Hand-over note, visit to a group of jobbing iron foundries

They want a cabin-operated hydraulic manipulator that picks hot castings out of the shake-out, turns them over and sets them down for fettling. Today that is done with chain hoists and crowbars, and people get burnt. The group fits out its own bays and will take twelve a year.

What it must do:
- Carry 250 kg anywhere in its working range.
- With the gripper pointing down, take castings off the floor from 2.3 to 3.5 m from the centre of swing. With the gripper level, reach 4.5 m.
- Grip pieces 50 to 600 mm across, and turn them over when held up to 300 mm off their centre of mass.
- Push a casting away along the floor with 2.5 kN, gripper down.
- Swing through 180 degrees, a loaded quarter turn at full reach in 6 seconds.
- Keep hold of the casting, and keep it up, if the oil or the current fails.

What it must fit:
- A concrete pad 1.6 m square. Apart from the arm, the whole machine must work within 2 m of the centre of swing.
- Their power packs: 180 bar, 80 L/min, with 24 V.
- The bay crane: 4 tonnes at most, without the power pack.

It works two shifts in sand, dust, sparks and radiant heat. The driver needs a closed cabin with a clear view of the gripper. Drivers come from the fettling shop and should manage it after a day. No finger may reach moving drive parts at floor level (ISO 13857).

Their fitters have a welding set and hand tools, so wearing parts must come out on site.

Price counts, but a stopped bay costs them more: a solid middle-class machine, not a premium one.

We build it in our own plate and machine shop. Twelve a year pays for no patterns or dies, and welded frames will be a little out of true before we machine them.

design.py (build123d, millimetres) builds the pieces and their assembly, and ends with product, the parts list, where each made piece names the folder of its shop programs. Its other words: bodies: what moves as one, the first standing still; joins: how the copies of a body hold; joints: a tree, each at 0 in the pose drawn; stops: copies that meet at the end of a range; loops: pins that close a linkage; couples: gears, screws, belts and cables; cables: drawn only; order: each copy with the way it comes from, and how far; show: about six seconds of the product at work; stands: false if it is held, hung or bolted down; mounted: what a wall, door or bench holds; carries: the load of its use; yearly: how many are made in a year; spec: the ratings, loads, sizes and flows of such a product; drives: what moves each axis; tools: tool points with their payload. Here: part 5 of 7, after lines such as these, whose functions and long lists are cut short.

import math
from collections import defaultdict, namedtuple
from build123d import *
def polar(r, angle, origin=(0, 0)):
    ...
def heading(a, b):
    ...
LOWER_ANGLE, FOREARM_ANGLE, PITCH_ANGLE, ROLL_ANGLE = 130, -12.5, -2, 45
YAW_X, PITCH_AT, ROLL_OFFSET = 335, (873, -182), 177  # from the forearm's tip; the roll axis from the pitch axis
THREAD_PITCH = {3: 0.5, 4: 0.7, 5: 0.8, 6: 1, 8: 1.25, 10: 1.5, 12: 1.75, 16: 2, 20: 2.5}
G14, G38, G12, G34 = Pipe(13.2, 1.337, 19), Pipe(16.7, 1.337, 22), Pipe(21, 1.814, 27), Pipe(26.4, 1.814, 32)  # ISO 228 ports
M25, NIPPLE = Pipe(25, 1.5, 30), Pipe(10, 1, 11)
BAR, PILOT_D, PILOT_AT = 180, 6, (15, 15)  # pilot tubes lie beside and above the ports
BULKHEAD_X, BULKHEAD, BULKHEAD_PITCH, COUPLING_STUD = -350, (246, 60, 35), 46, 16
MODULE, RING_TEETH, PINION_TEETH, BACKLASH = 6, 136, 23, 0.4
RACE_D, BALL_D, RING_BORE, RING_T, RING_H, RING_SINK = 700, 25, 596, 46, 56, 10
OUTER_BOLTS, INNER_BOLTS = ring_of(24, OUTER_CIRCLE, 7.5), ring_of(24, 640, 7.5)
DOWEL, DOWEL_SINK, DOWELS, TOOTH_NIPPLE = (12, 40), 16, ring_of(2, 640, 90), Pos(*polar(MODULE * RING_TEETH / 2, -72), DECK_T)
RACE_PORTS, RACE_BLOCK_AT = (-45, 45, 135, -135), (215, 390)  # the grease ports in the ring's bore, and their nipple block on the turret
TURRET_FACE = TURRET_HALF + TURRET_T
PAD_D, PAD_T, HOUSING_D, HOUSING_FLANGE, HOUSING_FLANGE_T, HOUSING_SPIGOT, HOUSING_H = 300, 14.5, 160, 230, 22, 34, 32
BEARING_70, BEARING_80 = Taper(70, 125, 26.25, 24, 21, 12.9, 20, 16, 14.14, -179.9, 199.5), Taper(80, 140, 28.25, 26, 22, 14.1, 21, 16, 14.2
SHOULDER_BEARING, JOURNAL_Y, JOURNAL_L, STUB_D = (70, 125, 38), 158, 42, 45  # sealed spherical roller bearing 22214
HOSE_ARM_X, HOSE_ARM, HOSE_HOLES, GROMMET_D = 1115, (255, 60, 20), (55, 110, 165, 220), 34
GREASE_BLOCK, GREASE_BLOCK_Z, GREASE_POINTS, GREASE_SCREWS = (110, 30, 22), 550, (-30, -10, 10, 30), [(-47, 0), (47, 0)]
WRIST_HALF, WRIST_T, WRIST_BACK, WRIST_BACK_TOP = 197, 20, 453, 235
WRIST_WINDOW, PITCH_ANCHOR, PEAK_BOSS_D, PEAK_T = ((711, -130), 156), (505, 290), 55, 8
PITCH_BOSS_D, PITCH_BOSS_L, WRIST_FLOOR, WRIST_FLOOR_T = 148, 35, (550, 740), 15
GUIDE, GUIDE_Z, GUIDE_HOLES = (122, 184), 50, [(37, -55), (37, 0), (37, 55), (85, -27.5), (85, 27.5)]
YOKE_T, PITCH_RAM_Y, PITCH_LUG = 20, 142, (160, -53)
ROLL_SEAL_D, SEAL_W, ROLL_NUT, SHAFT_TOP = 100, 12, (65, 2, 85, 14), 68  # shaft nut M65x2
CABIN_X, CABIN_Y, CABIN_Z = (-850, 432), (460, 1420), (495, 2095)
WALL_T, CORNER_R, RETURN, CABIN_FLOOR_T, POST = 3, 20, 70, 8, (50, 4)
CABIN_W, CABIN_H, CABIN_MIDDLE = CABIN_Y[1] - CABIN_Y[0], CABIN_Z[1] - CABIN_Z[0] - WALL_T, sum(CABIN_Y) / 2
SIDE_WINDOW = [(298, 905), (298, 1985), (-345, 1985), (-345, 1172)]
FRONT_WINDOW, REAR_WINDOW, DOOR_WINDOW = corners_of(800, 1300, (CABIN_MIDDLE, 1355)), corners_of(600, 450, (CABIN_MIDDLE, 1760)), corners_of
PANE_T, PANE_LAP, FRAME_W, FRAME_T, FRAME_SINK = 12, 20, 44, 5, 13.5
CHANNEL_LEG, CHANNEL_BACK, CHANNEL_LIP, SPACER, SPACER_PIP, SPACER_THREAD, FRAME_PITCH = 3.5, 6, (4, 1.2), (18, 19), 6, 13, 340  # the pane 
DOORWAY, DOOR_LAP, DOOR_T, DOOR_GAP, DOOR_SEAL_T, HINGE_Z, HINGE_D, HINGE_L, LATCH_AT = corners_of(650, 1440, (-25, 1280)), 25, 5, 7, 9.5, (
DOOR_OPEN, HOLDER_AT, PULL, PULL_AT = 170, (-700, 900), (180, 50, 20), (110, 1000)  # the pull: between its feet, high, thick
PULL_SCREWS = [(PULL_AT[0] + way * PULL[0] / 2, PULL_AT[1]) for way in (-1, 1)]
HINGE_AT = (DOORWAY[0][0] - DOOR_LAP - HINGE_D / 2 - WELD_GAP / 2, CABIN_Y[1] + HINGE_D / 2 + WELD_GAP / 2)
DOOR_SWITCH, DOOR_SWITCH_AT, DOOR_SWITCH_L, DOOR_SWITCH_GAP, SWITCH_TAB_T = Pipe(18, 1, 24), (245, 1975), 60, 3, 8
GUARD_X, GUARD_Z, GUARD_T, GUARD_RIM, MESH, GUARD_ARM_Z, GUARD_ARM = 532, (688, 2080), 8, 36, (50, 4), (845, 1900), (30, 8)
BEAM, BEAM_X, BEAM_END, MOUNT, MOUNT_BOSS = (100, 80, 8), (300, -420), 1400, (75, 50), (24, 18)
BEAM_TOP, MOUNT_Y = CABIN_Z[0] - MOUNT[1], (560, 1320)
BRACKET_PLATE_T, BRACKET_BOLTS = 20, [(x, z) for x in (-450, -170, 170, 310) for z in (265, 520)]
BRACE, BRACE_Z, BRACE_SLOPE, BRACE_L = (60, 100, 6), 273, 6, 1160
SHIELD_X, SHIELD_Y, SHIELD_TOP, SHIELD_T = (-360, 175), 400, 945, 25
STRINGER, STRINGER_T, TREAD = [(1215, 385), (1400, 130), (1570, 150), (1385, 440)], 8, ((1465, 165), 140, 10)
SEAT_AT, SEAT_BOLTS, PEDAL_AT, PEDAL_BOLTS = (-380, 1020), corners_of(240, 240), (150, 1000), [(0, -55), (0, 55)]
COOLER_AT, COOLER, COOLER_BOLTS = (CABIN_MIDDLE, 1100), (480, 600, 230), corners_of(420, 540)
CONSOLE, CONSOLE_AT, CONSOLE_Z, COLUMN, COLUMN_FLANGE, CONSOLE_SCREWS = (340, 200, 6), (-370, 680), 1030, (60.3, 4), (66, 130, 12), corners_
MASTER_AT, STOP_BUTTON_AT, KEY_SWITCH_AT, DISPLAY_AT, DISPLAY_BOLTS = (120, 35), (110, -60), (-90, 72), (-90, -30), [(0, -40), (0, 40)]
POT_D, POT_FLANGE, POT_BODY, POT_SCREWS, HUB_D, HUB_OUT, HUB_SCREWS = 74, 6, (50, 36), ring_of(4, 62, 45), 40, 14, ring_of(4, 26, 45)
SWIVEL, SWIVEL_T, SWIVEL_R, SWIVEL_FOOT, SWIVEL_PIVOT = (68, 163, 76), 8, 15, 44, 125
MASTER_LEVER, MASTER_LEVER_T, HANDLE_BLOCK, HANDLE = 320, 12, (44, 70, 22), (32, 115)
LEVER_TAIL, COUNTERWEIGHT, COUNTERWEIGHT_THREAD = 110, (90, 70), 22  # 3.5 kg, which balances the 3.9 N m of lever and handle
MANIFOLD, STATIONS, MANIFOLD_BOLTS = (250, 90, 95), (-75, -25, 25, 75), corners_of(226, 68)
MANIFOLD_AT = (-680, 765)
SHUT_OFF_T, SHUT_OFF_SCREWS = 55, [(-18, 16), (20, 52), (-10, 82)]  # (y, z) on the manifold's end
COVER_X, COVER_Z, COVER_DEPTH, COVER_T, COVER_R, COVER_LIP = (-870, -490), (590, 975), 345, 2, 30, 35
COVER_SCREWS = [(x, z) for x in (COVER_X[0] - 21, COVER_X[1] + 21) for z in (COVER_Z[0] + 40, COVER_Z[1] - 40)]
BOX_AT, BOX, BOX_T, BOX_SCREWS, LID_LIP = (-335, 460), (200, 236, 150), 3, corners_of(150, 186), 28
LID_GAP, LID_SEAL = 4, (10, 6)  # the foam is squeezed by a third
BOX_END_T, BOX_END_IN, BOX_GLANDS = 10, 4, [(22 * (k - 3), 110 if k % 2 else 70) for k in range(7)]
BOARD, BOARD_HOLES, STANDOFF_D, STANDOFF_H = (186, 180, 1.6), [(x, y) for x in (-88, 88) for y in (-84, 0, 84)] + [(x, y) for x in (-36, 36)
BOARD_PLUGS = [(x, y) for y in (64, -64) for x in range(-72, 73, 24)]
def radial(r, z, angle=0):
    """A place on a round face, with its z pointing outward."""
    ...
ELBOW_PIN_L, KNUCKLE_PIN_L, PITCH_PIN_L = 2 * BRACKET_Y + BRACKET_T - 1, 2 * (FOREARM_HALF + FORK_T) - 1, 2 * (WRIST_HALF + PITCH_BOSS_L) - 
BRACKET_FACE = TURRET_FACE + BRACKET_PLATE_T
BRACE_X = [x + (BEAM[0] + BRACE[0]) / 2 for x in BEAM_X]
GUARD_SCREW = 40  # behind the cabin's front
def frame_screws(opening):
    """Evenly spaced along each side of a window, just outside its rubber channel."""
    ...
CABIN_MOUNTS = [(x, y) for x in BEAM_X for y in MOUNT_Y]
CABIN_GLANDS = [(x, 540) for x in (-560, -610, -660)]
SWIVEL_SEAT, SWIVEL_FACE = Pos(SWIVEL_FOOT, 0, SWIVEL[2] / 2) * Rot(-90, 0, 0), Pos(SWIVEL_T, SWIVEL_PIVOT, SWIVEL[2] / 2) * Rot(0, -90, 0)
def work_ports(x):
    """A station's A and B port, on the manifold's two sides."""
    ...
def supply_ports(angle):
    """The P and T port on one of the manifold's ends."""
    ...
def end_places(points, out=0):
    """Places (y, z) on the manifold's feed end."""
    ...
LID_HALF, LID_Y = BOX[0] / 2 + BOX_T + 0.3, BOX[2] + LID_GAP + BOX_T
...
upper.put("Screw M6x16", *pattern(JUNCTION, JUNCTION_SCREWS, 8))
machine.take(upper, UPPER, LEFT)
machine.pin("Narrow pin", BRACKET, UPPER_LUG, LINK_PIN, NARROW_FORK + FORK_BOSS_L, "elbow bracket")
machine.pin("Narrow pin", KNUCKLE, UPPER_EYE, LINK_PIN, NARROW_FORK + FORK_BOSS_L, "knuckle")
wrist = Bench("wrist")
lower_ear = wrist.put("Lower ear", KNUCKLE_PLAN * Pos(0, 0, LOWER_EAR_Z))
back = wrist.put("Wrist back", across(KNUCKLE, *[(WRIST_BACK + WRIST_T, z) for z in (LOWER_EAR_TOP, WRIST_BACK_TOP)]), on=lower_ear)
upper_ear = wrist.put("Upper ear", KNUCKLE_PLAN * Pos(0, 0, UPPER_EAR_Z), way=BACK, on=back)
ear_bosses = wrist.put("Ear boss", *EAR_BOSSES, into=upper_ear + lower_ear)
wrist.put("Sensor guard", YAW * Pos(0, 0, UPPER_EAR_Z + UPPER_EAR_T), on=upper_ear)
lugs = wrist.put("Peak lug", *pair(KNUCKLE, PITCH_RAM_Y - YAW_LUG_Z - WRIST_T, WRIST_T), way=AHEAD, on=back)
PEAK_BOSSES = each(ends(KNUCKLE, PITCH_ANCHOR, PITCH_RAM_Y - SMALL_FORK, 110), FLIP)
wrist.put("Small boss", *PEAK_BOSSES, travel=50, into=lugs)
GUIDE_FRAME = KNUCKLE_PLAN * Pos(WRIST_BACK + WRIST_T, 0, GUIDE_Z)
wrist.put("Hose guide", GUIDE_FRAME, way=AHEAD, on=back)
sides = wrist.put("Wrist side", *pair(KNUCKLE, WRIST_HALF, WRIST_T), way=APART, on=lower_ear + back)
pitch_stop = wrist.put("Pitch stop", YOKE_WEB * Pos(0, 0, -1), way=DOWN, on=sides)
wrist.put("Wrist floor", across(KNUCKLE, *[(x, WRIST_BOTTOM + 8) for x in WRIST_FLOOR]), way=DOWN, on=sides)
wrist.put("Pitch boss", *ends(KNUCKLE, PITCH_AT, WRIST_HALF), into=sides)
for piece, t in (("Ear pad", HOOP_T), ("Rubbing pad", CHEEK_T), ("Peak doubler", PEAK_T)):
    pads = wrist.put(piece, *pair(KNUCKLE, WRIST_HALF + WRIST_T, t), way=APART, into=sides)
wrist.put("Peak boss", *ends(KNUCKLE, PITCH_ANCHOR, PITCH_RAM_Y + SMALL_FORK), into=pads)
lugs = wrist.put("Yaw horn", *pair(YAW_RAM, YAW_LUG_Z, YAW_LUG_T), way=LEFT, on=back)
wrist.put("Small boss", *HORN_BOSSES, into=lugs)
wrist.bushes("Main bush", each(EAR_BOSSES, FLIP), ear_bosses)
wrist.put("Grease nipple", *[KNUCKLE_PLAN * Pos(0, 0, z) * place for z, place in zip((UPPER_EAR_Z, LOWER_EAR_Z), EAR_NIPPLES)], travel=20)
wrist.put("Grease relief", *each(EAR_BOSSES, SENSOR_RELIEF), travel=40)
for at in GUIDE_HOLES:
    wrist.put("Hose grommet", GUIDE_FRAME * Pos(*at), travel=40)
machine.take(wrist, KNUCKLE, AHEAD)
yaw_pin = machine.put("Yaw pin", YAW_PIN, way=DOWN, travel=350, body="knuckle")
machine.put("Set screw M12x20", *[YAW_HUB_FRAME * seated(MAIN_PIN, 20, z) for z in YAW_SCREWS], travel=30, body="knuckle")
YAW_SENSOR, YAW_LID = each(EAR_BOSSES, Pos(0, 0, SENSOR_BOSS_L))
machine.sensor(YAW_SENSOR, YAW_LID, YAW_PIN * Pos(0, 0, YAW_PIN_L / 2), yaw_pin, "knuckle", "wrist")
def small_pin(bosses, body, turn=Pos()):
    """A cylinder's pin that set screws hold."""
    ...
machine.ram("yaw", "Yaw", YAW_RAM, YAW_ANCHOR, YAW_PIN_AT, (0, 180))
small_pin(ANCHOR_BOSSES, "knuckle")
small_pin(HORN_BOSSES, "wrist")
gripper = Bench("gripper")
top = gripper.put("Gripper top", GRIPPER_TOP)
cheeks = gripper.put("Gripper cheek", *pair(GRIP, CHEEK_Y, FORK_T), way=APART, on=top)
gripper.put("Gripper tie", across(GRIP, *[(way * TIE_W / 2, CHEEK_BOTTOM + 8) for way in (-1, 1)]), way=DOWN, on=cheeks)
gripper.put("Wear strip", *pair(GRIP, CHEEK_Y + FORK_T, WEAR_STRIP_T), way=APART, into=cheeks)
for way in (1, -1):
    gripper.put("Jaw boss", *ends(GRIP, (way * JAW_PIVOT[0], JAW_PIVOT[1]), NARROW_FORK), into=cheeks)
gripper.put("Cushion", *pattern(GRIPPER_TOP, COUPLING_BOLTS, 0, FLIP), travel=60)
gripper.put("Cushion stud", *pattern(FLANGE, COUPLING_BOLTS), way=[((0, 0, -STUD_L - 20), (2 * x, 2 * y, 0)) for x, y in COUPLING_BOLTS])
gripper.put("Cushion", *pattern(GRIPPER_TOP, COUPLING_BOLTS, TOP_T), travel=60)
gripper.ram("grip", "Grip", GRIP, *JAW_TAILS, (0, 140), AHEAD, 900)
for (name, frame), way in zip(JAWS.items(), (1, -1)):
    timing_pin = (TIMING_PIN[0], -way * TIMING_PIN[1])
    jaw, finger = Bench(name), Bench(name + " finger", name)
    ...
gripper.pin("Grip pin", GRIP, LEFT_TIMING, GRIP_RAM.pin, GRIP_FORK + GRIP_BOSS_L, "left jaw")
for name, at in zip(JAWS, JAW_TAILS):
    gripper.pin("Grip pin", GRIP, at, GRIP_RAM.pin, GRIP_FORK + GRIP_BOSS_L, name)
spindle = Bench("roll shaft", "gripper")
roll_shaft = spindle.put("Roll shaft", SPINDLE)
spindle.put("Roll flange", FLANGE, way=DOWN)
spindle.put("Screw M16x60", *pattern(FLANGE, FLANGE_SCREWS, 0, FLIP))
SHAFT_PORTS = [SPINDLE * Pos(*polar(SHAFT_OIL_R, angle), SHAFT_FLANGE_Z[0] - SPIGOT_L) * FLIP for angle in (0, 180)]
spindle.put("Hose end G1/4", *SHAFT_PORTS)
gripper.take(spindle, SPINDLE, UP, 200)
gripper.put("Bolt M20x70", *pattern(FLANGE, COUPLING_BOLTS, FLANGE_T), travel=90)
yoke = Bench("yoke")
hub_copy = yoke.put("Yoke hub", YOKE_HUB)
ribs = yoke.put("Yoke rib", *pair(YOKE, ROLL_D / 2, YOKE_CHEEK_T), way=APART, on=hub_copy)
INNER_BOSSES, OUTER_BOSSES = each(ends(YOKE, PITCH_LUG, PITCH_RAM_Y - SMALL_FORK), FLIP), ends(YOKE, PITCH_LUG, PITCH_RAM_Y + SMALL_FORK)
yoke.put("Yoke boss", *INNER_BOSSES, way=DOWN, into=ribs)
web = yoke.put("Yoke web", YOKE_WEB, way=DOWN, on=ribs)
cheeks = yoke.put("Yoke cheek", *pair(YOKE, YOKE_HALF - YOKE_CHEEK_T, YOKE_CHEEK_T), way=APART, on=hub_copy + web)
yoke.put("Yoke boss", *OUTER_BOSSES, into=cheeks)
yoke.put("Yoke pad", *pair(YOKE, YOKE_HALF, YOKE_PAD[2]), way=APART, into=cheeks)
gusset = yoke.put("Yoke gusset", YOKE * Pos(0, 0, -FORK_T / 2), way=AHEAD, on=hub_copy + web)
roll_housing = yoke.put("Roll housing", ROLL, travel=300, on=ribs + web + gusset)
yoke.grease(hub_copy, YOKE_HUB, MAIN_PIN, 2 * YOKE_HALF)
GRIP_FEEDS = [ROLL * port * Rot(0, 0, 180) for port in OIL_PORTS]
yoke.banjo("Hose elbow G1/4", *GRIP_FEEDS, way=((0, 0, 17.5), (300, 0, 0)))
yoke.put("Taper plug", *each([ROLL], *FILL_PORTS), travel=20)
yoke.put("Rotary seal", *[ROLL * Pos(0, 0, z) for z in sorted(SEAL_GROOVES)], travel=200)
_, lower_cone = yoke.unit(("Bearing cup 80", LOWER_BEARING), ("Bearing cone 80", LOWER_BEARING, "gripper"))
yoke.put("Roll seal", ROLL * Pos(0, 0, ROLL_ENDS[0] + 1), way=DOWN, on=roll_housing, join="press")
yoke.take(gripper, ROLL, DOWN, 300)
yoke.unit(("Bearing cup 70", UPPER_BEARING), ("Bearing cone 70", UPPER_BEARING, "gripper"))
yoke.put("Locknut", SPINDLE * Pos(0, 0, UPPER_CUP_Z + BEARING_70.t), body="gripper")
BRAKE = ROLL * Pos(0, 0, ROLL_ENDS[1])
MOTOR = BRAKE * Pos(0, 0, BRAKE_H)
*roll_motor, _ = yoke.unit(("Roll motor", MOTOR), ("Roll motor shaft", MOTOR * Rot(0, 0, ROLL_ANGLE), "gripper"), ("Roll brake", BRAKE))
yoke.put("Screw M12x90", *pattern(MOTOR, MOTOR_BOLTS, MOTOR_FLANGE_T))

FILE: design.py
yoke.put("Hose end G1/4", BRAKE * LEAK_PORT, travel=20)
yoke.put("Hose end G3/8", *each([MOTOR], *MOTOR_PORTS), travel=20)
machine.take(yoke, KNUCKLE, AHEAD)
near, far = ends(KNUCKLE, PITCH_AT, WRIST_HALF + PITCH_BOSS_L)
machine.capped_pin("Pitch pin", far, PITCH_PIN_L, "wrist")
machine.plain_cap(near, "wrist")
PITCH_EYE = polar(math.hypot(*PITCH_LUG), heading((0, 0), PITCH_LUG) + PITCH_ANGLE, PITCH_AT)
for k, (name, way) in enumerate((("right pitch", 1), ("left pitch", -1))):
    machine.ram(name, "Sensing" if k else "Pitch", KNUCKLE * Pos(0, 0, way * PITCH_RAM_Y), PITCH_ANCHOR, PITCH_EYE, (way * 90, 180), valve="Holding valve" if k else "Branch valve")
    small_pin(PEAK_BOSSES[k:k + 1], "wrist", FLIP)
    small_pin([OUTER_BOSSES[k], INNER_BOSSES[k]], "yoke")

# ---- cabin bracket
OUTWARD = Plane(origin=(0, 0, 0), x_dir=BACK, z_dir=LEFT).location
BEAM_Z = BEAM_TOP - BEAM[1] / 2
frame_ = Bench("cabin bracket", "turret")
plate = frame_.put("Bracket plate", PLANE * Pos(0, 0, -BRACKET_FACE))
beams = frame_.put("Cabin beam", *[Pos(x, BRACKET_FACE, BEAM_Z) * OUTWARD for x in BEAM_X], on=plate)
frame_.put("Mount boss", *pattern(GROUND, CABIN_MOUNTS, BEAM_TOP), into=beams)
braces = frame_.put("Cabin brace", *[Pos(x, BRACKET_FACE, BRACE_Z) * Rot(BRACE_SLOPE, 0, 0) * OUTWARD for x in BRACE_X], on=plate, into=beams)
rail = frame_.put("Cabin rail", Pos(0, SHIELD_Y + SHIELD_T / 2, BEAM_Z) * facing_x(BEAM_X[1] + BEAM[0] / 2), way=LEFT, on=beams)
frame_.put("Cabin shield", PLANE * Pos(0, 0, -SHIELD_Y - SHIELD_T), way=LEFT, on=rail)
stringers = frame_.put("Step stringer", *[facing_x(x + BRACE[0] / 2) for x in BRACE_X], into=braces)
frame_.put("Step tread", Pos(BRACE_X[1] + BRACE[0] / 2 + STRINGER_T, *TREAD[0]), way=DOWN, on=stringers)
machine.take(frame_, GROUND, ((0, 0, 25), (0, 1500, 0)))
for row, way in ((BRACKET_BOLTS[::2], UP), (BRACKET_BOLTS[1::2], ((0, 0, 130), (0, -2000, 0)))):
    machine.put("Screw M20x40", *pattern(PLANE, row, -BRACKET_FACE, FLIP), way=way, travel=1500)
for x, y in CABIN_MOUNTS:
    machine.unit(("Mount plate", Pos(x, y, BEAM_TOP)), ("Mount rubber", Pos(x, y, BEAM_TOP + MOUNT_PLATE)), ("Mount socket", Pos(x, y, CABIN_Z[0])))

# ---- cabin
FLOOR_TOP = CABIN_Z[0] + CABIN_FLOOR_T
cabin = Bench("cabin", "turret")
floor = cabin.put("Cabin floor", Pos(0, 0, CABIN_Z[0]))
POSTS = [(x, y) for x in (CABIN_X[1] - RETURN - 15, CABIN_X[0] + RETURN + 15) for y in (CABIN_Y[0] + WALL_T + POST[0] / 2, CABIN_Y[1] - WALL_T - POST[0] / 2)]
posts = cabin.put("Cabin post", *[Pos(x, y, FLOOR_TOP) * Rot(0, 0, 90 if y < CABIN_MIDDLE else -90) for x, y in POSTS], on=floor)
column = cabin.put("Console column", Pos(*CONSOLE_AT, FLOOR_TOP), on=floor)
DESK = Pos(*CONSOLE_AT, CONSOLE_Z)
cabin.put("Column flange", DESK * Pos(0, 0, -COLUMN_FLANGE[2]), on=column)
end_walls = cabin.put("Cabin front", Pos(CABIN_X[1], CABIN_MIDDLE, CABIN_Z[0]) * Rot(0, 0, 90), way=RIGHT, on=floor + posts[:2])
end_walls += cabin.put("Cabin back", Pos(CABIN_X[0], CABIN_MIDDLE, CABIN_Z[0]) * Rot(0, 0, -90), way=RIGHT, on=floor + posts[2:])
window_wall = cabin.put("Cabin window wall", PLANE * Pos(0, 0, -CABIN_Y[0] - WALL_T), on=floor + end_walls)
door_wall = cabin.put("Cabin door wall", PLANE * Pos(0, 0, -CABIN_Y[1]), way=DOWN, on=floor + end_walls)
SWITCH_TAB = PLANE * Pos(*DOOR_SWITCH_AT, WALL_T - CABIN_Y[1])
cabin.put("Switch tab", SWITCH_TAB, way=((0, 0, 80), (0, 300, 0)), on=door_wall)
cabin.put("Cabin roof", Pos(0, 0, CABIN_Z[1] - WALL_T), on=end_walls + window_wall + door_wall)
WINDOWS = {"Side": (SIDE_WINDOW, PLANE * Pos(0, 0, -CABIN_Y[0]), window_wall), "Front": (FRONT_WINDOW, facing_x(CABIN_X[1]), end_walls[:1])}
for opening, frame, wall in WINDOWS.values():
    cabin.put("Frame spacer", *pattern(frame, frame_screws(opening)), travel=30, on=wall)
HINGES = [Pos(*HINGE_AT, z) for z in HINGE_Z]
cabin.put("Hinge pin", *HINGES, way=LEFT, on=door_wall)
HOLDER = PLANE * Pos(*HOLDER_AT, -CABIN_Y[1]) * FLIP
holder = cabin.put("Door holder", HOLDER)
cabin.hand_in("Screw M8x16", HOLDER * Pos(0, 0, -WALL_T) * FLIP)
DOOR = PLANE * Pos(0, 0, -CABIN_Y[1] - DOOR_GAP - DOOR_T)
SWITCH_FACE = DOOR * Pos(*DOOR_SWITCH_AT, DOOR_T + DOOR_SWITCH_GAP) * FLIP
cabin.hand_in("Door switch", SWITCH_FACE, way=DOWN)
cabin.hand_in("Switch nut", SWITCH_TAB * Pos(0, 0, SWITCH_TAB_T))
SEAT, PEDAL = Pos(*SEAT_AT, FLOOR_TOP), Pos(*PEDAL_AT, FLOOR_TOP)

cabin.put("Seat", SEAT, way=((0, 0, 260), (1300, 0, 0)))
cabin.put("Screw M10x20", *pattern(SEAT, SEAT_BOLTS, -CABIN_FLOOR_T, FLIP))
cabin.hand_in("Pedal", PEDAL)
cabin.hand_in("Screw M6x16", *pattern(PEDAL, PEDAL_BOLTS, 8))
FLOOR_GLANDS = pattern(GROUND, CABIN_GLANDS, CABIN_Z[0], FLIP)
cabin.put("Gland", *FLOOR_GLANDS)
AIR_UNIT = Plane((CABIN_X[0], *COOLER_AT), x_dir=RIGHT, z_dir=BACK).location
cabin.put("Air unit", AIR_UNIT)
cabin.hand_in("Screw M8x16", *pattern(AIR_UNIT, COOLER_BOLTS, -WALL_T, FLIP))

# ---- master arm and console: built on the bench, and brought in through the front before it is glazed
desk = Bench("console", "turret")
DESK_TOP = DESK * Pos(0, 0, CONSOLE[2])
STOP_BUTTON, KEY_SWITCH, DISPLAY = pattern(DESK_TOP, (STOP_BUTTON_AT, KEY_SWITCH_AT, DISPLAY_AT))
desk.put("Console", DESK)
desk.put("Stop button", STOP_BUTTON)
desk.put("Stop button nut", DESK * Pos(*STOP_BUTTON_AT) * FLIP)
desk.put("Key switch", KEY_SWITCH)
desk.put("Key switch nut", DESK * Pos(*KEY_SWITCH_AT) * FLIP)
desk.put("Display", DISPLAY)
desk.put("Screw M5x12", *pattern(DESK * Pos(*DISPLAY_AT), DISPLAY_BOLTS, 0, FLIP))
ON_HUB = Pos(0, 0, HUB_OUT)
SWIVEL_FRAME = DESK * Pos(*MASTER_AT) * ON_HUB * Rot(0, 0, -90) * SWIVEL_SEAT.inverse()
LEVER_FRAME = SWIVEL_FRAME * SWIVEL_FACE * ON_HUB * Rot(0, 0, 180)
PIVOTS = DESK * Pos(*MASTER_AT), SWIVEL_FRAME * SWIVEL_FACE, LEVER_FRAME * Pos(MASTER_LEVER, 0, MASTER_LEVER_T) * FLIP
BLOCK_FRAME = PIVOTS[2] * ON_HUB
# what stands on each pivot's hub: body, piece, place, way in, thickness, and the lengths of the case's and the hub's screws
MASTER = [("master swivel", "Master swivel", SWIVEL_FRAME, LEFT, SWIVEL_T, 12, 16), ("master lever", "Master lever", LEVER_FRAME, UP, MASTER_LEVER_T, 12, 20),
          ("master handle", "Handle block", BLOCK_FRAME, UP, HANDLE_BLOCK[2], 16, 30)]
pivots = []
for pivot, carrier, (body, piece, frame, way, t, case_screw, hub_screw) in zip(PIVOTS, ["turret", "master swivel", "master lever"], MASTER):
    kind = "Swivel" if carrier == "turret" else "Pivot"
    pivots.append(desk.unit((f"{kind} case", pivot, carrier), (f"{kind} hub", pivot, body), way=DOWN, travel=60))
    desk.put(f"Screw M5x{case_screw}", *pattern(pivot, POT_SCREWS, -POT_FLANGE, FLIP), travel=60, body=carrier)
    desk.put(piece, frame, way=way, travel=60, body=body)
    desk.put(f"Screw M5x{hub_screw}", *pattern(pivot * ON_HUB, HUB_SCREWS, t), travel=40, body=body)
HANDLE_FRAME = BLOCK_FRAME * radial(HANDLE_BLOCK[1] - HANDLE_BLOCK[0] / 2, HANDLE_BLOCK[2] / 2, 90)
desk.put("Handle", HANDLE_FRAME, body="master handle")
cabin.take(desk, GROUND, ((0, 0, 80), (150, 0, 0), (0, 200, 0), (1500, 0, 0)))
cabin.hand_in("Screw M8x16", *pattern(DESK_TOP, CONSOLE_SCREWS))
cabin.hand_in("Counterweight", LEVER_FRAME * Pos(-LEVER_TAIL, 0), way=DOWN, body="master lever")
cabin.hand_in("Screw M12x30", LEVER_FRAME * Pos(-LEVER_TAIL, 0, MASTER_LEVER_T), body="master lever")

# ---- glazing and guard
for name, (opening, frame, _) in WINDOWS.items():
    glass = Bench(name.lower() + " glass", "turret")
    glass.put(f"{name} pane", frame * Pos(0, 0, CHANNEL_LEG))
    glass.put(f"{name} gasket", frame)
    cabin.take(glass, frame, travel=300)
    cabin.put(f"{name} frame", frame * Pos(0, 0, SPACER[1]))
    cabin.put("Sunk screw M6x16", *pattern(frame, frame_screws(opening), SPACER[1] + FRAME_T), travel=30)
cabin.put("Rear pane", facing_x(CABIN_X[0] - PANE_T), way=DOWN, on=end_walls[1:], join="glue")  # the two small panes are bonded with windscreen adhesive
guard = Bench("guard", "turret")
rim = guard.put("Guard frame", facing_x(GUARD_X))
guard.put("Mesh", facing_x(GUARD_X - MESH[1]), way=DOWN, on=rim)
GUARD_ARMS = [side((CABIN_X[1] - GUARD_SCREW, z)) * Pos(0, 0, -CABIN_MIDDLE) for z in GUARD_ARM_Z]
for frame in GUARD_ARMS:
    guard.put("Guard arm", *pair(frame, CABIN_W / 2, GUARD_ARM[1]), way=APART, on=rim)
cabin.take(guard, GROUND, AHEAD)
cabin.put("Screw M8x20", *[place for frame in GUARD_ARMS for place in ends(frame, (0, 0), CABIN_W / 2 + GUARD_ARM[1])], travel=40)
cabin.hand_in("Nut M8", *[place * FLIP for frame in GUARD_ARMS for place in ends(frame, (0, 0), CABIN_W / 2 - WALL_T)])
machine.take(cabin, GROUND, ((0, 0, 60), (0, 1500, 0)))
machine.hand_in("Screw M12x20", *pattern(GROUND, CABIN_MOUNTS, FLOOR_TOP))

# ---- door: built on the bench, hung last, and then given its cam and its pane
leaf = Bench("door")
door = leaf.put("Door", DOOR)
leaf.put("Hinge barrel", *HINGES, way=BACK, on=door)
leaf.put("Door seal", DOOR * Pos(0, 0, DOOR_T), on=door, join="glue")
leaf.put("Door pull", DOOR * Pos(*PULL_AT, DOOR_T))
leaf.put("Screw M8x16", *pattern(DOOR, PULL_SCREWS, 0, FLIP))
LATCH_FRAME = DOOR * Pos(*LATCH_AT) * FLIP
latch = leaf.unit(("Latch case", LATCH_FRAME), ("Latch handle", LATCH_FRAME, "latch"))
CAM = LATCH_FRAME * Pos(0, 0, CAM_Z - CAM_T)
leaf.put("Latch nut", DOOR * Pos(*LATCH_AT, DOOR_T))
machine.take(leaf, GROUND, ((0, 0, HINGE_LIFT + 5), (0, 400, 0)))
machine.hand_in("Latch cam", CAM, way=DOWN, body="latch")
machine.hand_in("Latch washer", CAM * FLIP, body="latch")
machine.hand_in("Screw M6x12", CAM * FLIP * Pos(0, 0, WASHER_T), body="latch")
machine.put("Door pane", DOOR * Pos(0, 0, -PANE_T), way=((0, 0, -15), (-65, 0, 0), (0, 0, -300)), body="door", on=door, join="glue")

# ---- main valves under their cover, and the terminal box
MAIN_BLOCK = side(MANIFOLD_AT, 90) * Pos(0, 0, TURRET_FACE)
MAIN_VALVES = machine.valve_block(MAIN_BLOCK, "Brake valve", "Motor valve", "Lift valve", "Cylinder valve")  # slew brake, slew, lift, reach
MAIN_PORTS = [each([MAIN_BLOCK], *work_ports(x)) for x in STATIONS]
machine.put("Hose end G3/8", MAIN_PORTS[0][0], *[port for ports in MAIN_PORTS[1:] for port in ports], travel=20)
machine.put("Port plug G3/8", MAIN_PORTS[0][1], travel=20)
machine.put("Shut-off valve", MAIN_BLOCK)
machine.put("Screw M8x70", *each([MAIN_BLOCK], *end_places(SHUT_OFF_SCREWS, SHUT_OFF_T)), travel=80)
MAIN_FEEDS, MAIN_RISERS = each([MAIN_BLOCK], *SHUT_OFF_PORTS), [MAIN_BLOCK * port * Rot(0, 0, -90) for port in supply_ports(0)]
machine.put("Hose end G1/2", *MAIN_FEEDS, travel=20)
machine.banjo("Hose elbow G1/2", *MAIN_RISERS)
machine.put("Hose end G1/2", *each([DRIVE], *DRIVE_PORTS), travel=20)
machine.put("Hose end G1/4", DRIVE * BRAKE_PORT, travel=20)
cover = Bench("valve cover", "turret")
COVER = Pos(0, -TURRET_FACE, COVER_Z[1] - COVER_T) * FLIP
shell = cover.put("Valve cover", COVER)
cover.put("Cover lid", COVER * Pos(0, 0, -COVER_T), way=DOWN, on=shell)
cover.put("Rim trim", COVER, travel=30, on=shell, join="glue")
cover.put("Notch trim", COVER, way=RIGHT, travel=250, on=shell, join="glue")
machine.take(cover, PLANE)
machine.put("Screw M6x16", *pattern(PLANE, COVER_SCREWS, TURRET_FACE + COVER_T), travel=40)
BOX_FRAME = Pos(BOX_AT[0], -TURRET_FACE, BOX_AT[1] + BOX[1] / 2) * FLIP
BOX_BACK = PLANE * Pos(*BOX_AT, TURRET_FACE)
box = Bench("terminal box", "turret")
shell = box.put("Terminal box", BOX_FRAME)
box.put("Box end", *[BOX_FRAME * Pos(0, 0, z) for z in BOX_ENDS], way=[DOWN, UP], on=shell)
box.put("Standoff", *pattern(BOX_BACK, BOARD_HOLES), way=DOWN, on=shell, join="press")
TOP_GLANDS, LOW_GLANDS = pattern(BOX_FRAME, BOX_GLANDS, BOX_END_IN, FLIP), pattern(BOX_FRAME, BOX_GLANDS, BOX[1] - BOX_END_IN)
box.put("Gland", *TOP_GLANDS, *LOW_GLANDS)
machine.take(box, PLANE)
machine.put("Screw M6x16", *pattern(BOX_BACK, BOX_SCREWS, BOX_T), travel=200)
BOARD_FRAME = BOX_BACK * Pos(0, 0, STANDOFF_H)
machine.put("Driver board", BOARD_FRAME, travel=200)
machine.put("Screw M3x8", *pattern(BOARD_FRAME, BOARD_HOLES, BOARD[2]), travel=200)
lid = Bench("box lid", "turret")
lid.put("Lid seal", BOX_BACK * Pos(0, 0, BOX[2] + LID_GAP) * FLIP, on=lid.put("Box lid", BOX_FRAME), join="glue")
machine.take(lid, PLANE, travel=150)
machine.put("Screw M5x16", *[BOX_FRAME * place * turn * Pos(0, 0, LID_HALF) for turn in (Pos(), FLIP) for place in LID_SCREWS], travel=20)


# ================================================================ hoses and cables
BLACK_HOSE, RED_HOSE, ZINC_TUBE, POT_TAIL = "black rubber", "#7a4a42 rubber", "zinc steel", Pos(0, 0, -POT_BODY[1]) * FLIP
DISPLAY_PLUGS = [DISPLAY * Pos(0, y) * radial(55, 20) for y in (0, 20, 40)]


def line(d, *way, finish=BLACK_HOSE):
    """way names each body before the points on it; a frame is a fitting, a hole or a plug, whose z leads out of it."""
    stops = []
    for item in way:
        if isinstance(item, str):
            body = item
        else:
            stops.append([body, point(item), direction(item)] if isinstance(item, Location) else [body, list(item)])
    stops[-1][2] = [-v for v in stops[-1][2]]
    for before, stop, after in zip(stops, stops[1:], stops[2:]):
        if len(stop) == 2:
            leg_in, leg_out = (Vector(b[1]) - Vector(a[1]) for a, b in ((before, stop), (stop, after)))
            stop.append([round(v, 3) for v in (leg_in.normalized() + leg_out.normalized()).normalized()])
    return {"d": d, "finish": finish, "through": stops}


def end(port):
    return port * END_TIP


def tail(ram, k):
    return RAMS[ram].valves[k] * ELBOW_TIP

def pilot_tubes(name):
    """Each holding valve of a cylinder is opened from the other one's inlet."""
    (ram, place, *_), (y, z) = RAMS[name], PILOT_AT
    x = math.sqrt(valve_radius(ram.port) ** 2 - y ** 2)
    return [line(PILOT_D, f"{name} barrel", *[place * port * Pos(way * x, hand * y, z) * Rot(0, way * 90, 0) for port, way in zip(ram_ports(ram), (1, -1))], finish=ZINC_TUBE) for hand in (-1, 1)]


def hose_hole(k):
    return [HOSE_ARM_FRAME * Pos(HOSE_HOLES[k], 0, z) for z in (-5, HOSE_ARM[2] + 5)]


def through_guide(k, hang=5):
    """Over the wrist's back, and down through a grommet of the hose guide."""
    x, y = GUIDE_HOLES[k]
    return [GUIDE_FRAME * Pos(x, y, z) * FLIP for z in (WRIST_BACK_TOP - GUIDE_Z - 20, HOSE_ARM[2] + 5, -hang)]


def race_line(k, *way):
    """From the nipple block in through the turret's window, down through the deck, and under it to a port of the slewing ring."""
    z, y = RACE_BLOCK_AT[1] + GREASE_POINTS[k], GREASE_POINTS[k] / 2
    return line(5, "turret", RACE_BLOCK * GREASE_OUTLETS[k], (135, -195, z - y), (102, -165, z - y), (100, y - 70, z - y - 30), (100, y, 230), (104, y, 165), *way, RING * RACE_NIPPLES[k] * Pos(0, 0, UNION_L))


def slack_coil(r, z=50):
    """Most of a turn inside the slewing ring, which opens and closes as the turret slews."""
    along = lambda angle: Rot(0, 0, angle) * Pos(r, 0, z) * Rot(-90, 0, 0)
    return along(240), "turret", along(0), (*polar(0.85 * r, 70), z + 15)


def from_board(k):
    """From a plug of the driver board out through its gland."""
    gland = (TOP_GLANDS + LOW_GLANDS)[k]
    return BOARD_FRAME * Pos(*BOARD_PLUGS[k], BOARD[2]), gland * Pos(0, 0, -BOX_END_T - 4), gland * GLAND_TIP


def to_board(k):
    plug, *gland = from_board(k)
    return *[place * FLIP for place in gland[::-1]], plug


def into_cabin(k):
    return FLOOR_GLANDS[k] * GLAND_TIP * FLIP, FLOOR_GLANDS[k] * Pos(0, 0, -CABIN_FLOOR_T - 4) * FLIP


CABLES = [
    # pressure and tank, from the couplings up through the ring to the shut-off valve
    line(22, "base", end(INLETS[3]), *slack_coil(235), (-80, 80, 140), (-65, -45, 290), (-20, -165, 390), (-95, -325, 410), (-250, -420, 340), (-460, -415, 250), (-645, -325, 255),
         (-695, -215, 410), end(MAIN_FEEDS[0])),
    line(22, "base", INLETS[2] * Pos(0, 0, CHECK_L), *slack_coil(205), (-55, 35, 155), (-10, -55, 270), (35, -175, 380), (-45, -345, 385), (-230, -450, 300), (-470, -450, 220), (-705, -355, 235),
         (-700, -245, 400), end(MAIN_FEEDS[1])),
    # leak oil from the roll housing and its motor: a DN10 hose, so that no pressure builds up on the lip seal
    line(16, "base", end(INLETS[0]), *slack_coil(155), (0, 55, 185), (45, -45, 265), (70, -160, 400), (85, -260, 440), (170, -345, 570), (175, -325, 825), (90, -300, 1055), "rear link",
         (-165, -295, 1200), (-550, -262, 1400), (-715, -245, 1440), (-910, -222, 1455), (-975, -215, 1600), *hose_hole(1), "elbow bracket", (-1105, -240, 1900), (-1270, -245, 2080),
         (-1250, -225, 2265), (-1050, -150, 2360), "upper link", (-750, -125, 2330), (-400, -100, 2225), (50, -85, 2145), (450, -60, 2125), (780, -55, 2110), (940, 45, 2035), (1150, 150, 1895), "wrist",
         (1350, 40, 1915), (1480, 10, 1885), *through_guide(1), (1570, 0, 1505), "yoke", (1880, 0, 1505), end(BRAKE * LEAK_PORT)),
    # slew motor and brake
    line(12, "turret", end(MAIN_PORTS[0][0]), (-525, -260, 645), (-515, -290, 480), (-440, -360, 290), (-150, -370, 270), (100, -345, 330), end(DRIVE * BRAKE_PORT)),
    line(14, "turret", end(MAIN_PORTS[1][0]), (-520, -250, 695), (-520, -265, 480), (-465, -315, 270), (-200, -335, 235), (60, -365, 370), end(DRIVE * DRIVE_PORTS[0])),
    line(14, "turret", end(MAIN_PORTS[1][1]), (-840, -295, 725), (-850, -450, 615), (-890, -475, 400), (-810, -485, 255), (-590, -490, 185), (-300, -400, 215), (-110, -295, 240),
         (80, -305, 380), end(DRIVE * DRIVE_PORTS[1])),
    # lift and reach cylinder, under the turret's tail
    line(17, "turret", end(MAIN_PORTS[2][1]), (-845, -260, 745), (-795, -265, 455), (-820, -240, 195), (-790, -160, 160), (-755, -95, 235), (-760, -100, 445), "lift barrel", tail("lift", 0)),
    line(17, "turret", end(MAIN_PORTS[2][0]), (-520, -245, 750), (-540, -215, 505), (-575, -255, 215), (-625, -165, 155), (-645, -85, 245), (-600, -110, 480), "lift barrel",
         (-505, -100, 575), tail("lift", 1)),
    line(17, "turret", end(MAIN_PORTS[3][1]), (-845, -250, 790), (-795, -220, 490), (-860, -265, 190), (-850, -165, 140), (-835, -90, 235), (-850, -120, 600), (-965, -135, 880),
         "reach barrel", (-1005, -105, 975), tail("reach", 0)),
    line(17, "turret", end(MAIN_PORTS[3][0]), (-500, -225, 780), (-560, -192, 615), (-620, -255, 235), (-670, -180, 175), (-710, -105, 245), (-695, -130, 700), (-635, -120, 1000),
         "reach barrel", (-565, -85, 1095), tail("reach", 1)),
    # pressure and tank to the wrist's valves: along the rear link, round the elbow, and in slack loops to the upper link
    line(17, "turret", MAIN_RISERS[0] * BANJO_TIP, (-570, -225, 900), (-530, -295, 845), (-490, -350, 780), (-400, -400, 700), (-50, -420, 470), (225, -440, 415), (440, -440, 520),
         (420, -330, 730), (315, -290, 985), "rear link", (-130, -290, 1225), (-535, -270, 1420), (-700, -270, 1450), (-890, -260, 1455), (-975, -260, 1585), *hose_hole(2), "elbow bracket",
         (-1120, -260, 1905), (-1295, -250, 2055), (-1330, -240, 2230), (-1210, -235, 2315), (-1000, -235, 2220), "forearm", (-775, -220, 2045), (-500, -200, 1850), (-250, -190, 1770),
         (-10, -170, 1815), (225, -160, 1985), "upper link", (320, -100, 2160), (200, 13, 2230), end(WRIST_FEEDS[0])),
    line(17, "turret", MAIN_RISERS[1] * BANJO_TIP, (-570, -250, 905), (-535, -340, 840), (-495, -355, 750), (-405, -380, 660), (-150, -440, 450), (60, -445, 450), (180, -400, 565),
         (195, -340, 800), (95, -320, 1060), "rear link", (-160, -315, 1220), (-545, -300, 1400), (-710, -300, 1425), (-895, -310, 1430), (-985, -315, 1575), *hose_hole(3), "elbow bracket",
         (-1070, -310, 1875), (-1260, -280, 1950), (-1320, -265, 2100), (-1140, -260, 2240), (-935, -260, 2315), (-770, -250, 2250), "forearm", (-630, -240, 2065), (-475, -230, 1860),
         (-175, -215, 1735), (105, -200, 1705), (295, -180, 1785), (400, -160, 1940), "upper link", (430, -110, 2110), (330, -50, 2215), (60, -10, 2245), end(WRIST_FEEDS[1])),
    # yaw cylinder
    line(12, "upper link", end(WRIST_PORTS[2][0]), (-315, -160, 2345), (-130, -115, 2290), (110, 40, 2260), (400, 125, 2090), (700, 170, 2020), "yaw barrel", (930, 295, 1880),
         (920, 315, 1740), tail("yaw", 0)),
    line(12, "upper link", end(WRIST_PORTS[2][1]), (-310, 175, 2345), (0, 123, 2235), (400, 142, 2095), (720, 190, 2030), "yaw barrel", (970, 290, 1885), (1025, 295, 1740), tail("yaw", 1)),
    # pitch cylinders
    line(14, "upper link", end(WRIST_PORTS[3][0]), (-260, -175, 2340), (-125, -180, 2270), (-120, -170, 2145), (-40, -160, 2030), (190, -130, 1985), (435, -120, 2005), (630, -130, 2055),
         (720, -150, 2020), "knuckle", (770, -170, 1895), (760, -170, 1710), (810, -170, 1580), (915, -170, 1535), (1050, -170, 1610), (1175, -170, 1800), (1265, -170, 1910), "wrist",
         (1400, -160, 1965), (1505, -145, 1955), "right pitch barrel", RAMS["right pitch"].valves[0] * BRANCH_TIP, finish=RED_HOSE),
    line(14, "right pitch barrel", tail("right pitch", 0), "left pitch barrel", tail("left pitch", 0)),
    # each rod side has a hose of its own, along its barrel, as the roll motor rises between them
    line(14, "upper link", PITCH_TEE * BANJO_TIP, (-75, 70, 2325), (185, -40, 2265), (450, -100, 2160), (780, -85, 2115), (940, 15, 2050), (1150, 100, 1965), "wrist",
         (1450, 20, 1975), (1620, -60, 1930), "right pitch barrel", (1720, -130, 1790), tail("right pitch", 1)),
    line(14, "upper link", PITCH_TEE * TEE_TIP, (-75, 85, 2265), (185, -20, 2240), (450, -30, 2150), (780, -25, 2115), (940, 85, 2060), (1150, 150, 1975), "wrist",
         (1450, 90, 1975), (1620, 95, 1930), "left pitch barrel", (1720, 135, 1790), tail("left pitch", 1)),
    # roll motor, and the jaws' cylinder through the roll shaft: from the guide they hang in a loop behind the motor
    line(14, "upper link", end(WRIST_PORTS[1][0]), (-360, -175, 2370), (0, -70, 2300), (440, -80, 2125), (780, -70, 2130), (940, 40, 2055), (1150, 145, 1920), "wrist", (1355, 35, 1932),
         (1510, 28, 1905), *through_guide(4, 25), "yoke", end(MOTOR * MOTOR_PORTS[0])),
    line(14, "upper link", end(WRIST_PORTS[1][1]), (-355, 185, 2360), (20, 85, 2305), (460, -50, 2160), (775, -45, 2125), (940, 60, 2050), (1150, 165, 1925), "wrist", (1355, 15, 1940),
         (1510, -25, 1905), *through_guide(3, 25), "yoke", end(MOTOR * MOTOR_PORTS[1])),
    line(12, "upper link", end(WRIST_PORTS[0][0]), (-410, -180, 2380), (5, -50, 2360), (455, -90, 2177), (780, -70, 2147), (940, 35, 2075), (1150, 135, 1950), "wrist", (1350, 0, 1922),
         (1475, -48, 1885), *through_guide(0), "yoke", (1930, -68, 1500), GRIP_FEEDS[1] * BANJO_TIP),
    line(12, "upper link", end(WRIST_PORTS[0][1]), (-405, 190, 2375), (5, 60, 2325), (450, -60, 2170), (775, -50, 2147), (940, 55, 2075), (1150, 165, 1950), "wrist", (1355, 62, 1922),
         (1475, 55, 1885), *through_guide(2), "yoke", (1930, 68, 1500), GRIP_FEEDS[0] * BANJO_TIP),
    line(10, "gripper", end(SHAFT_PORTS[0]), (2095, -10, 1095), "grip barrel", (2130, -5, 1000), (2150, 85, 950), tail("grip", 0)),
    line(10, "gripper", end(SHAFT_PORTS[1]), (2040, 0, 1125), "grip barrel", (2035, 80, 1030), (2050, 85, 965), tail("grip", 1)),
    # pilot tubes
    *[pilot for name in RAMS for pilot in pilot_tubes(name)],
    # grease lines to the front link's pivots
    line(5, "front link", GREASE_FRAME * GREASE_OUTLETS[3], (135, 42, 1265), (215, 25, 1182), (390, 5, 952), (465, 0, 890), FOOT_GREASE * GREASE_TIP, finish=ZINC_TUBE),
    line(5, "front link", GREASE_FRAME * GREASE_OUTLETS[0], (55, 47, 1360), (0, 35, 1425), (-65, 35, 1525), (-160, 35, 1632), (-330, 20, 1690), "forearm", (-515, 0, 1765), HEAD_GREASE * Pos(0, 0, UNION_L)),
    # grease lines to the slewing ring's race
    race_line(0, (125, -60, 142), (160, -150, 142)),
    race_line(1, (135, 50, 135), (160, 150, 142)),
    race_line(2, (110, 70, 142), (20, 165, 150), (-110, 150, 148)),
    race_line(3, (140, 10, 125), (150, -70, 122), (20, -165, 150), (-110, -150, 148)),
    # shut-off valve, main valves and the wrist's multicore
    line(8, "turret", *from_board(0), (-415, -250, 680), (-480, -275, 728), (-545, -305, 690), (-585, -315, 625), MAIN_BLOCK * SHUT_OFF_PLUG),
    line(8, "turret", *from_board(1), (-400, -290, 685), (-475, -305, 728), (-565, -340, 705), MAIN_VALVES[0] * VALVE_PLUG),
    line(8, "turret", *from_board(2), (-380, -258, 700), (-475, -290, 745), (-560, -340, 740), MAIN_VALVES[1] * VALVE_PLUG),
    line(8, "turret", *from_board(3), (-365, -295, 705), (-475, -315, 755), (-560, -340, 780), MAIN_VALVES[2] * VALVE_PLUG),
    line(8, "turret", *from_board(4), (-345, -262, 720), (-475, -305, 775), (-565, -345, 825), MAIN_VALVES[3] * VALVE_PLUG),
    line(8, "turret", *from_board(5), (-250, -325, 675), (-90, -375, 570), (120, -380, 600), (160, -320, 830), (80, -290, 1050), "rear link", (-170, -270, 1200), (-545, -250, 1400),
         (-710, -230, 1440), (-895, -210, 1455), (-975, -175, 1600), *hose_hole(0), "elbow bracket", (-1120, -230, 1885), (-1270, -228, 2080), (-1230, -215, 2260), (-1060, -120, 2370),
         "upper link", (-850, -10, 2420), JUNCTION * JUNCTION_TAIL),
    # sensors, link switch and supply
    line(6, "turret", *from_board(6), (-235, -255, 650), (-100, -280, 615), (-55, -275, 720), "rear link", (-175, -285, 965), (-290, -280, 1000), REAR_SENSOR * SENSOR_PLUG),
    line(6, "turret", *from_board(12), (-260, -290, 275), (-150, -300, 325), (-40, -270, 545), (95, -260, 740), (120, -255, 865), HOUSINGS[0] * Pos(0, 0, HOUSING_H) * SENSOR_PLUG),
    line(6, "turret", *from_board(10), (-295, -300, 260), (-100, -285, 270), (180, -230, 320), DRIVE * ENCODER_PLUG),
    line(6, "turret", *from_board(13), (-235, -245, 285), (-130, -235, 365), (-20, -175, 425), (40, 0, 430), (60, 190, 410), (150, 240, 560), (200, 270, 790), "lower arm",
         (-70, 270, 1110), (-310, 190, 1270), (-480, 165, 1470), (-700, 165, 1735), (-815, 210, 1870), LINK_SWITCH * Pos(0, 0, -DOOR_SWITCH_L) * FLIP),
    line(8, "base", INLETS[1] * Pos(0, 0, COUPLING_STUD - BULKHEAD[2]), INLETS[1] * Pos(0, 0, 5), *slack_coil(178), (-45, 25, 130), (-85, -60, 290), (-90, -165, 370), (-140, -225, 340), (-260, -240, 270), *to_board(11)),
    # cabin: console, safety chain and air unit
    line(8, "turret", *from_board(9), (-300, -225, 255), (-140, -210, 320), (-70, -155, 385), (-65, 0, 405), (-70, 190, 385), (-150, 310, 330), (-330, 470, 215), (-540, 530, 300),
         *into_cabin(0), (-540, 565, 700), (-470, 640, 960), DISPLAY * FLIP),
    line(8, "turret", *from_board(7), (-340, -220, 240), (-130, -220, 300), (-75, -160, 400), (-50, 0, 420), (-50, 190, 400), (-130, 325, 320), (-330, 490, 205), (-590, 535, 290),
         *into_cabin(1), (-560, 520, 700), (-300, 590, 890), STOP_BUTTON * Pos(0, 0, -47) * FLIP),
    line(8, "turret", *from_board(8), (-330, -290, 240), (-110, -245, 290), (-55, -160, 415), (-30, 0, 430), (-30, 190, 415), (-110, 340, 310), (-330, 510, 195), (-630, 540, 280),
         *into_cabin(2), (-690, 620, 650), (-760, 880, 855), AIR_UNIT * Pos(0, -150) * FLIP),
    line(6, "turret", STOP_BUTTON * radial(10, -36, 135), (-300, 655, 975), (-320, 670, 880), (-320, 690, 620), (-200, 770, 525), (0, 960, 515), PEDAL * Pos(-60, 0, 17) * Rot(0, -90, 0)),
    line(5, "turret", SWITCH_FACE * Pos(0, 0, -DOOR_SWITCH_L) * FLIP, (235, 1290, 2000), (130, 1130, 2055), (-100, 860, 2065), (-320, 600, 2040), (-420, 500, 1880), (-420, 490, 1330),
         (-405, 495, 1100), (-335, 545, 1005), STOP_BUTTON * radial(10, -36, -135)),
    # back-off key
    line(6, "turret", KEY_SWITCH * Pos(0, 0, -47) * FLIP, (-420, 755, 945), (-300, 740, 935), (-255, 680, 975), STOP_BUTTON * radial(10, -36, 90)),
    line(4, "turret", KEY_SWITCH * radial(10, -36, -90), (-464, 690, 995), DISPLAY * Pos(-6, 6) * FLIP),
    # master arm
    line(4, "turret", DISPLAY * Pos(6, 6) * FLIP, (-435, 700, 985), (-340, 735, 965), (-270, 722, 960), PIVOTS[0] * POT_TAIL),
    line(4, "turret", DISPLAY_PLUGS[0], (-310, 652, 1052), "master swivel", (-265, 660, 1130), PIVOTS[1] * POT_TAIL),
    line(4, "turret", DISPLAY_PLUGS[1], (-290, 668, 1050), "master swivel", (-200, 690, 1095), "master lever", (-150, 775, 1130), (-20, 815, 1140), (50, 840, 1160), PIVOTS[2] * POT_TAIL),
    line(4, "turret", DISPLAY_PLUGS[2], (-295, 675, 1056), "master swivel", (-210, 675, 1115), "master lever", (-130, 740, 1165), (-30, 735, 1200), "master handle", (35, 700, 1235),
         HANDLE_FRAME * radial(HANDLE[0] / 2, 30, 180)),
    # from the junction box: wrist valves, lamp, yaw sensor and pitch transducer
    line(6, "upper link", JUNCTION * JUNCTION_PLUGS[6], (-560, -40, 2425), (-505, -80, 2470), (-459, -70, 2477), WRIST_VALVES[0] * VALVE_PLUG),
    line(6, "upper link", JUNCTION * JUNCTION_PLUGS[4], (-550, -35, 2425), (-465, -92, 2455), (-415, -74, 2466), WRIST_VALVES[1] * VALVE_PLUG),
    line(6, "upper link", JUNCTION * JUNCTION_PLUGS[2], (-590, -45, 2430), (-416, -100, 2448), (-366, -78, 2455), WRIST_VALVES[2] * VALVE_PLUG),
    line(6, "upper link", JUNCTION * JUNCTION_PLUGS[5], (-575, -20, 2445), (-520, -100, 2445), (-365, -105, 2435), (-317, -82, 2444), WRIST_VALVES[3] * VALVE_PLUG),
    line(6, "upper link", JUNCTION * JUNCTION_PLUGS[0], (-615, -55, 2425), (-515, -85, 2335), (-200, -65, 2260), (300, -20, 2145), (500, 15, 2200), LAMP * LAMP_TAIL),
    line(6, "upper link", JUNCTION * JUNCTION_PLUGS[1], (-615, 55, 2425), (-515, 85, 2335), (-200, 65, 2260), (300, 75, 2120), (700, 115, 2000), (1100, 145, 1880), "wrist", (1405, 100, 1800),
         (1455, 30, 1765), YAW_SENSOR * SENSOR_PLUG),
    line(6, "upper link", JUNCTION * JUNCTION_PLUGS[3], (-595, 50, 2420), (-515, 75, 2330), (-200, 58, 2255), (300, 68, 2115), (705, 103, 1995), (1100, 140, 1890), "wrist", (1440, 70, 1850),
         "left pitch barrel", (1540, 45, 1835), RAMS["left pitch"].place * TRANSDUCER_PLUG),
]

# ================================================================ product
BLUE, DARK, GREY, CREAM, ZINC = "#4f93d1 paint", "#2b2b2d paint", "#8f918c paint", "#d8cdb0 paint", "zinc steel"
S355, SHEET, SHAFT_STEEL = "structural steel S355", "steel DC01", "hardened shaft steel"
MADE = {
    (S355, BLUE): """Floor plate, Base drum, Drum gusset, Bulkhead, Bulkhead post, Ring seat, Stop block, Deck, Striker, Tail tube, Anchor web, Ram boss, Left turret side, Right turret side, Turret rib, Turret nose,
        Shoulder pad, Turret boss, Bearing housing, Boss lid, Crank hub, Crank plate, Fork boss, Arm side, Arm front, Arm back, Arm foot wall, Arm head wall, Reach lug, Head fork, Tapped head fork, Head boss,
        Foot fork, Foot boss, Forearm side, Rear baffle, Front baffle, Forearm top, Forearm bottom, Tapped tip fork, Forearm hub, Wide hub, Lifting eye, Limit vane, Elbow tube, Upper lug, Rear lug,
        Narrow hub, Blind elbow cheek, Open elbow cheek, Elbow boss, Plain cap, Pin cap, Hose arm, Link end plate, Ram end plate,
        Link keeper, Ram keeper, Rear cross plate, Rear foot bar, Rear head bar, Rear boss, Front tube, Front cheek,
        Front cross plate, Front bar, Knuckle wall, Knuckle deck, Yaw hub, Nose plate, Knuckle side, Knuckle hub, Yaw anchor, Small boss, Upper tube, Tail cheek,
        Nose cheek, Saddle, Valve shelf, Hoop post, Hoop base, Hoop guard, Hoop side, Lower ear, Wrist back, Upper ear, Ear boss, Peak lug, Wrist side, Wrist floor, Pitch boss, Ear pad,
        Yaw horn, Roll housing, Roll flange, Mount boss, Bracket plate, Cabin beam, Cabin brace, Cabin rail, Cabin shield,
        Skirt flange, Gear skirt, Pinion guard, Pinion floor, Buffer seat, Crank stop, Buffer baffle, Cheek pad, Hoop pad, Pitch stop, Hose guide""",
    (S355, DARK): """Sensor guard, Rubbing pad, Peak doubler, Peak boss, Yoke hub, Yoke rib, Yoke boss, Yoke web, Yoke gusset, Yoke cheek, Yoke pad, Gripper top, Gripper cheek, Wear strip, Gripper tie, Jaw boss, Jaw hub, Jaw lever, Grip boss,
        Grip end plate, Jaw end plate, Grip keeper, Jaw keeper, Timing link, Cushion stud, Side frame, Front frame, Frame spacer, Counterweight""",
    (S355, GREY): """Step stringer, Step tread, Cabin floor, Cabin post, Console column, Column flange, Console, Cabin front, Cabin back, Cabin window wall, Cabin door wall, Cabin roof, Door, Guard frame,
        Guard arm, Switch tab, Master swivel""",
    (SHEET, GREY): "Valve cover, Cover lid",
    (SHEET, CREAM): "Terminal box, Box lid",
    (S355, CREAM): "Box end",
    (SHEET, "bare steel"): "Bearing shim, Finger shim",
    (SHAFT_STEEL, "ground steel"): "Narrow pin, Wide pin, Ram pin, Grip pin, Small pin, Elbow pin, Knuckle pin, Pitch pin, Rear pin, Yaw pin",
    ("alloy steel 42CrMo4", "bare steel"): "Shoulder pin, Roll shaft",
    ("wear steel 450 HB", "bare steel"): "Finger, Finger pad, Finger tip",
    ("phosphor bronze", "bronze"): "Link bush, Rear bush, Main bush, Shoulder bush",
    ("aluminium 6061-T6", "aluminium"): "Manifold, Master lever, Handle block",
    ("foam", "black rubber"): "Door seal, Lid seal",
    ("FR4", "green plastic"): "Driver board",
}
SAME_SHAPE = {"Jaw hub": "Narrow hub", "Yoke boss": "Small boss", "Jaw end plate": "Link end plate", "Jaw keeper": "Link keeper"}
PIECES = {name: {"folder": SAME_SHAPE.get(name, name).lower().replace(" ", "_"), "material": material, "finish": finish}
          for (material, finish), names in MADE.items() for name in map(str.strip, names.split(","))}

# Every screw, bolt and set screw is set with medium threadlocker.
STANDARDS = {"Screw": "ISO4762", "Sunk screw": "ISO10642", "Set screw": "ISO4026", "Bolt": "ISO4017", "Nut": "ISO4032"}
PIECES |= {name: {"bought": f"{STANDARDS[kind]} {size}", "finish": "blackened steel"} for name in PLACES for kind, _, size in [name.rpartition(" ")] if kind in STANDARDS}


def thread(male, size, depth, *places):
    """Threads that run from their places down to a depth."""
    d, pitch = size[:2] if isinstance(size, tuple) else (size, THREAD_PITCH[size])
    return [{"male": male, "d": d, "pitch": pitch, "from": point(place), "to": point(place, 0, 0, -depth)} for place in places or [Pos()]]


def bought(name, grams, finish=ZINC, material="steel", threads=None, **more):
    return {"bought": name, "material": material, "finish": finish, "grams": grams, **({"threads": threads} if threads else {}), **more}


for size, barrel_grams, rod_grams, extra in (("Main", 17800, 14600, ", stop tube, end cushions"), ("Lift", 18200, 15300, ", stop tube, end cushions"), ("Yaw", 4500, 3300, ""), ("Pitch", 4700, 3300, ", stop tube"),
                                             ("Sensing", 5000, 3100, ", stop tube, position transducer 24 V with 0.5 to 4.5 V out"), ("Grip", 6200, 4200, "")):
    ram = RAM_SIZES[size]
    name = f"hydraulic cylinder {ram.bore}/{ram.rod} x {ram.stroke}, eyes with greased spherical plain bearings ISO 12240 for {ram.pin} mm pins, {BAR} bar{extra}"
    PIECES[f"{size} cylinder barrel"] = bought(name, barrel_grams, BLUE if ram.port == G12 else DARK, threads=thread(False, ram.port, 12, *ram_ports(ram)) + thread(False, NIPPLE, 7, eye_nipple(ram, 0)))
    PIECES[f"{size} cylinder rod"] = bought(name, rod_grams, "chrome", "steel, hard chromed", thread(False, NIPPLE, 7, eye_nipple(ram, ram.closed)))
for b, number, cup_grams, cone_grams in ((BEARING_70, 30214, 412, 838), (BEARING_80, 30216, 528, 1072)):
    for part, grams in (("cup", cup_grams), ("cone", cone_grams)):
        PIECES[f"Bearing {part} {b.bore}"] = bought(f"taper roller bearing {number}, {b.bore} x {b.od} x {b.t}", grams, "ground steel", "bearing steel 100Cr6")
FITTINGS = {"Hose end": ("straight adapter with swivel hose end", 0.013), "Check valve": ("stud check valve, 0.5 bar, 400 bar back pressure, free toward its stud, with swivel hose end", 0.019),
            "Holding valve": ("overcentre valve, banjo mounted, set to 180 bar, pilot ratio 4:1,", 0.045),
            "Branch valve": ("overcentre valve with branch, banjo mounted, set to 180 bar, pilot ratio 4:1,", 0.055), "Port plug": ("screw plug with soft seal", 0.005)}
BANJOS = {"Hose elbow": ("banjo fitting with hollow stud, sealing rings and swivel hose end", 0.016), "Hose tee": ("banjo fitting with hollow stud, sealing rings and two swivel hose ends", 0.03)}
PIPES = {"G1/4": G14, "G3/8": G38, "G1/2": G12, "G3/4": G34}
for name in PLACES:
    kind, _, size = name.rpartition(" ")
    if kind in FITTINGS:
        PIECES[name] = bought(f"{FITTINGS[kind][0]} {size}", round(FITTINGS[kind][1] * PIPES[size].d ** 3), threads=thread(True, PIPES[size], 10))
    if kind in BANJOS:
        PIECES[name] = bought(f"{BANJOS[kind][0]} {size}", round(BANJOS[kind][1] * PIPES[size].d ** 3))
        PIECES[f"Banjo bolt {size}"] = bought(f"{BANJOS[kind][0]} {size}", round(0.014 * PIPES[size].d ** 3), threads=thread(True, PIPES[size], 10))
SLEWING_RING = f"four-point ball slewing ring bearing, race {RACE_D}, {RING_TEETH} outside teeth of module {MODULE}, sealed, four grease ports M10x1 in its bore"
SLEW_DRIVE = (f"hydraulic slew drive: orbital motor 125 cm3 with crossover relief and high-pressure shaft seal, planetary reducer 6:1, one-piece hardened pinion shaft with {PINION_TEETH} teeth of module {MODULE}, "
              "spring-applied brake, absolute encoder 24 V, 0.5 to 4.5 V out")
SHOULDER_ROLLERS = "sealed spherical roller bearing 22214, {} x {} x {}, static rating 228 kN".format(*SHOULDER_BEARING)
ROLL_MOTOR = ("ultra-short orbital hydraulic motor 400 cm3, 180 bar, with dual overcentre valve and release shuttle, on a flat wet multi-disc brake 200 x 53, spring-applied, 1200 N m, "
              "with leak port, O-ring on its pilot and 40 mm shaft with two keys")
PIVOT = "pivot unit: potentiometer 10 k in a ball bearing hub for 100 N m of tilt, with end stops and friction brake, set to 1.5 N m"
SWIVEL_UNIT = "pivot unit: potentiometer 10 k in a ball bearing hub for 100 N m of tilt, with end stops and damped spring return to the middle, 2 N m there and 5 N m at the ends"
BACK_OFF_KEY = "key switch 22 mm, momentary, 3 NO, 24 V 3 A"
MOUNT_NAME, HINGE, QUARTER_TURN = "cabin vibration mount 75 x 50, one stud and one tapped hole M12", "half of a weld-on lift-off door pivot 18 x 120, 130 kg a pair", "quarter-turn latch M22 with lever handle, detents and stops"
OPEN_CENTRE, STOP_SWITCH = "A and B to tank in neutral", "mushroom stop switch 22 mm, latching, 3 NC with positive opening, 24 V 10 A"
PIECES |= {
    "Toothed ring": bought(SLEWING_RING, 52000, "blackened steel", "alloy steel 42CrMo4, hardened"),
    "Inner ring": bought(SLEWING_RING, 40000, "blackened steel", "alloy steel 42CrMo4, hardened", thread(False, 16, 36, *pattern(GROUND, INNER_BOLTS, RING_H)) + thread(False, NIPPLE, 10, *RACE_NIPPLES)),
    "Slew drive": bought(SLEW_DRIVE, 38500, BLUE, "cast iron", thread(False, G12, 14, *DRIVE_PORTS) + thread(False, G14, 14, BRAKE_PORT)),
    "Pinion": bought(SLEW_DRIVE, 7700, "ground steel", "alloy steel 42CrMo4, hardened"),
    "Dowel": {"bought": "ISO2338 {}x{}".format(*DOWEL)},
    "Roll brake": bought(ROLL_MOTOR, 10500, BLUE, "cast iron", thread(False, G14, 14, LEAK_PORT)),
    "Roll motor": bought(ROLL_MOTOR, 13500, DARK, "cast iron", thread(False, G38, 14, *MOTOR_PORTS)),
    "Roll motor shaft": bought(ROLL_MOTOR, 1700, "ground steel", "alloy steel 42CrMo4, hardened"),
    "Shoulder bearing outer": bought(SHOULDER_ROLLERS, 750, "ground steel", "bearing steel 100Cr6"),
    "Shoulder bearing inner": bought(SHOULDER_ROLLERS, 1050, "ground steel", "bearing steel 100Cr6"),
    "Roll seal": bought("rotary shaft seal 100 x 140 x 12, type A, fkm", 150, "black rubber", "rubber FKM"),
    "Rotary seal": bought("double-acting rotary seal 75 x 86 x 4.2: carbon-filled PTFE slipper with FKM O-ring, 300 bar, 1 m/s", 12, "black rubber", "rubber FKM"),
    "Taper plug": bought("taper screw plug DIN 906 M10x1", 3, "blackened steel", threads=thread(True, NIPPLE, 8)),
    "Locknut": bought("self-locking slotted shaft nut M65x2, 85 x 14", 240, threads=thread(False, ROLL_NUT, ROLL_NUT[3], Pos(0, 0, ROLL_NUT[3]))),
    "Wrapped bush": bought("wrapped composite bush 30 x 34 x 30", 45, "tin-plated steel", "mild steel strip with sintered bronze and PTFE lining"),
    "Grease nipple": bought("lubricating nipple M10x1 with cone head", 6.1, threads=thread(True, NIPPLE, 5.5)),
    "Grease relief": bought("grease relief fitting M10x1, opens at 0.3 bar", 7, threads=thread(True, NIPPLE, 5.5)),
    "Grease union": bought("straight union M10x1 for a 5 mm grease line", 10, "brass", "brass", thread(True, NIPPLE, 5.5)),
    "Grease elbow": bought("elbow M10x1 for a 5 mm grease line", 14, "brass", "brass", thread(True, NIPPLE, 5.5)),
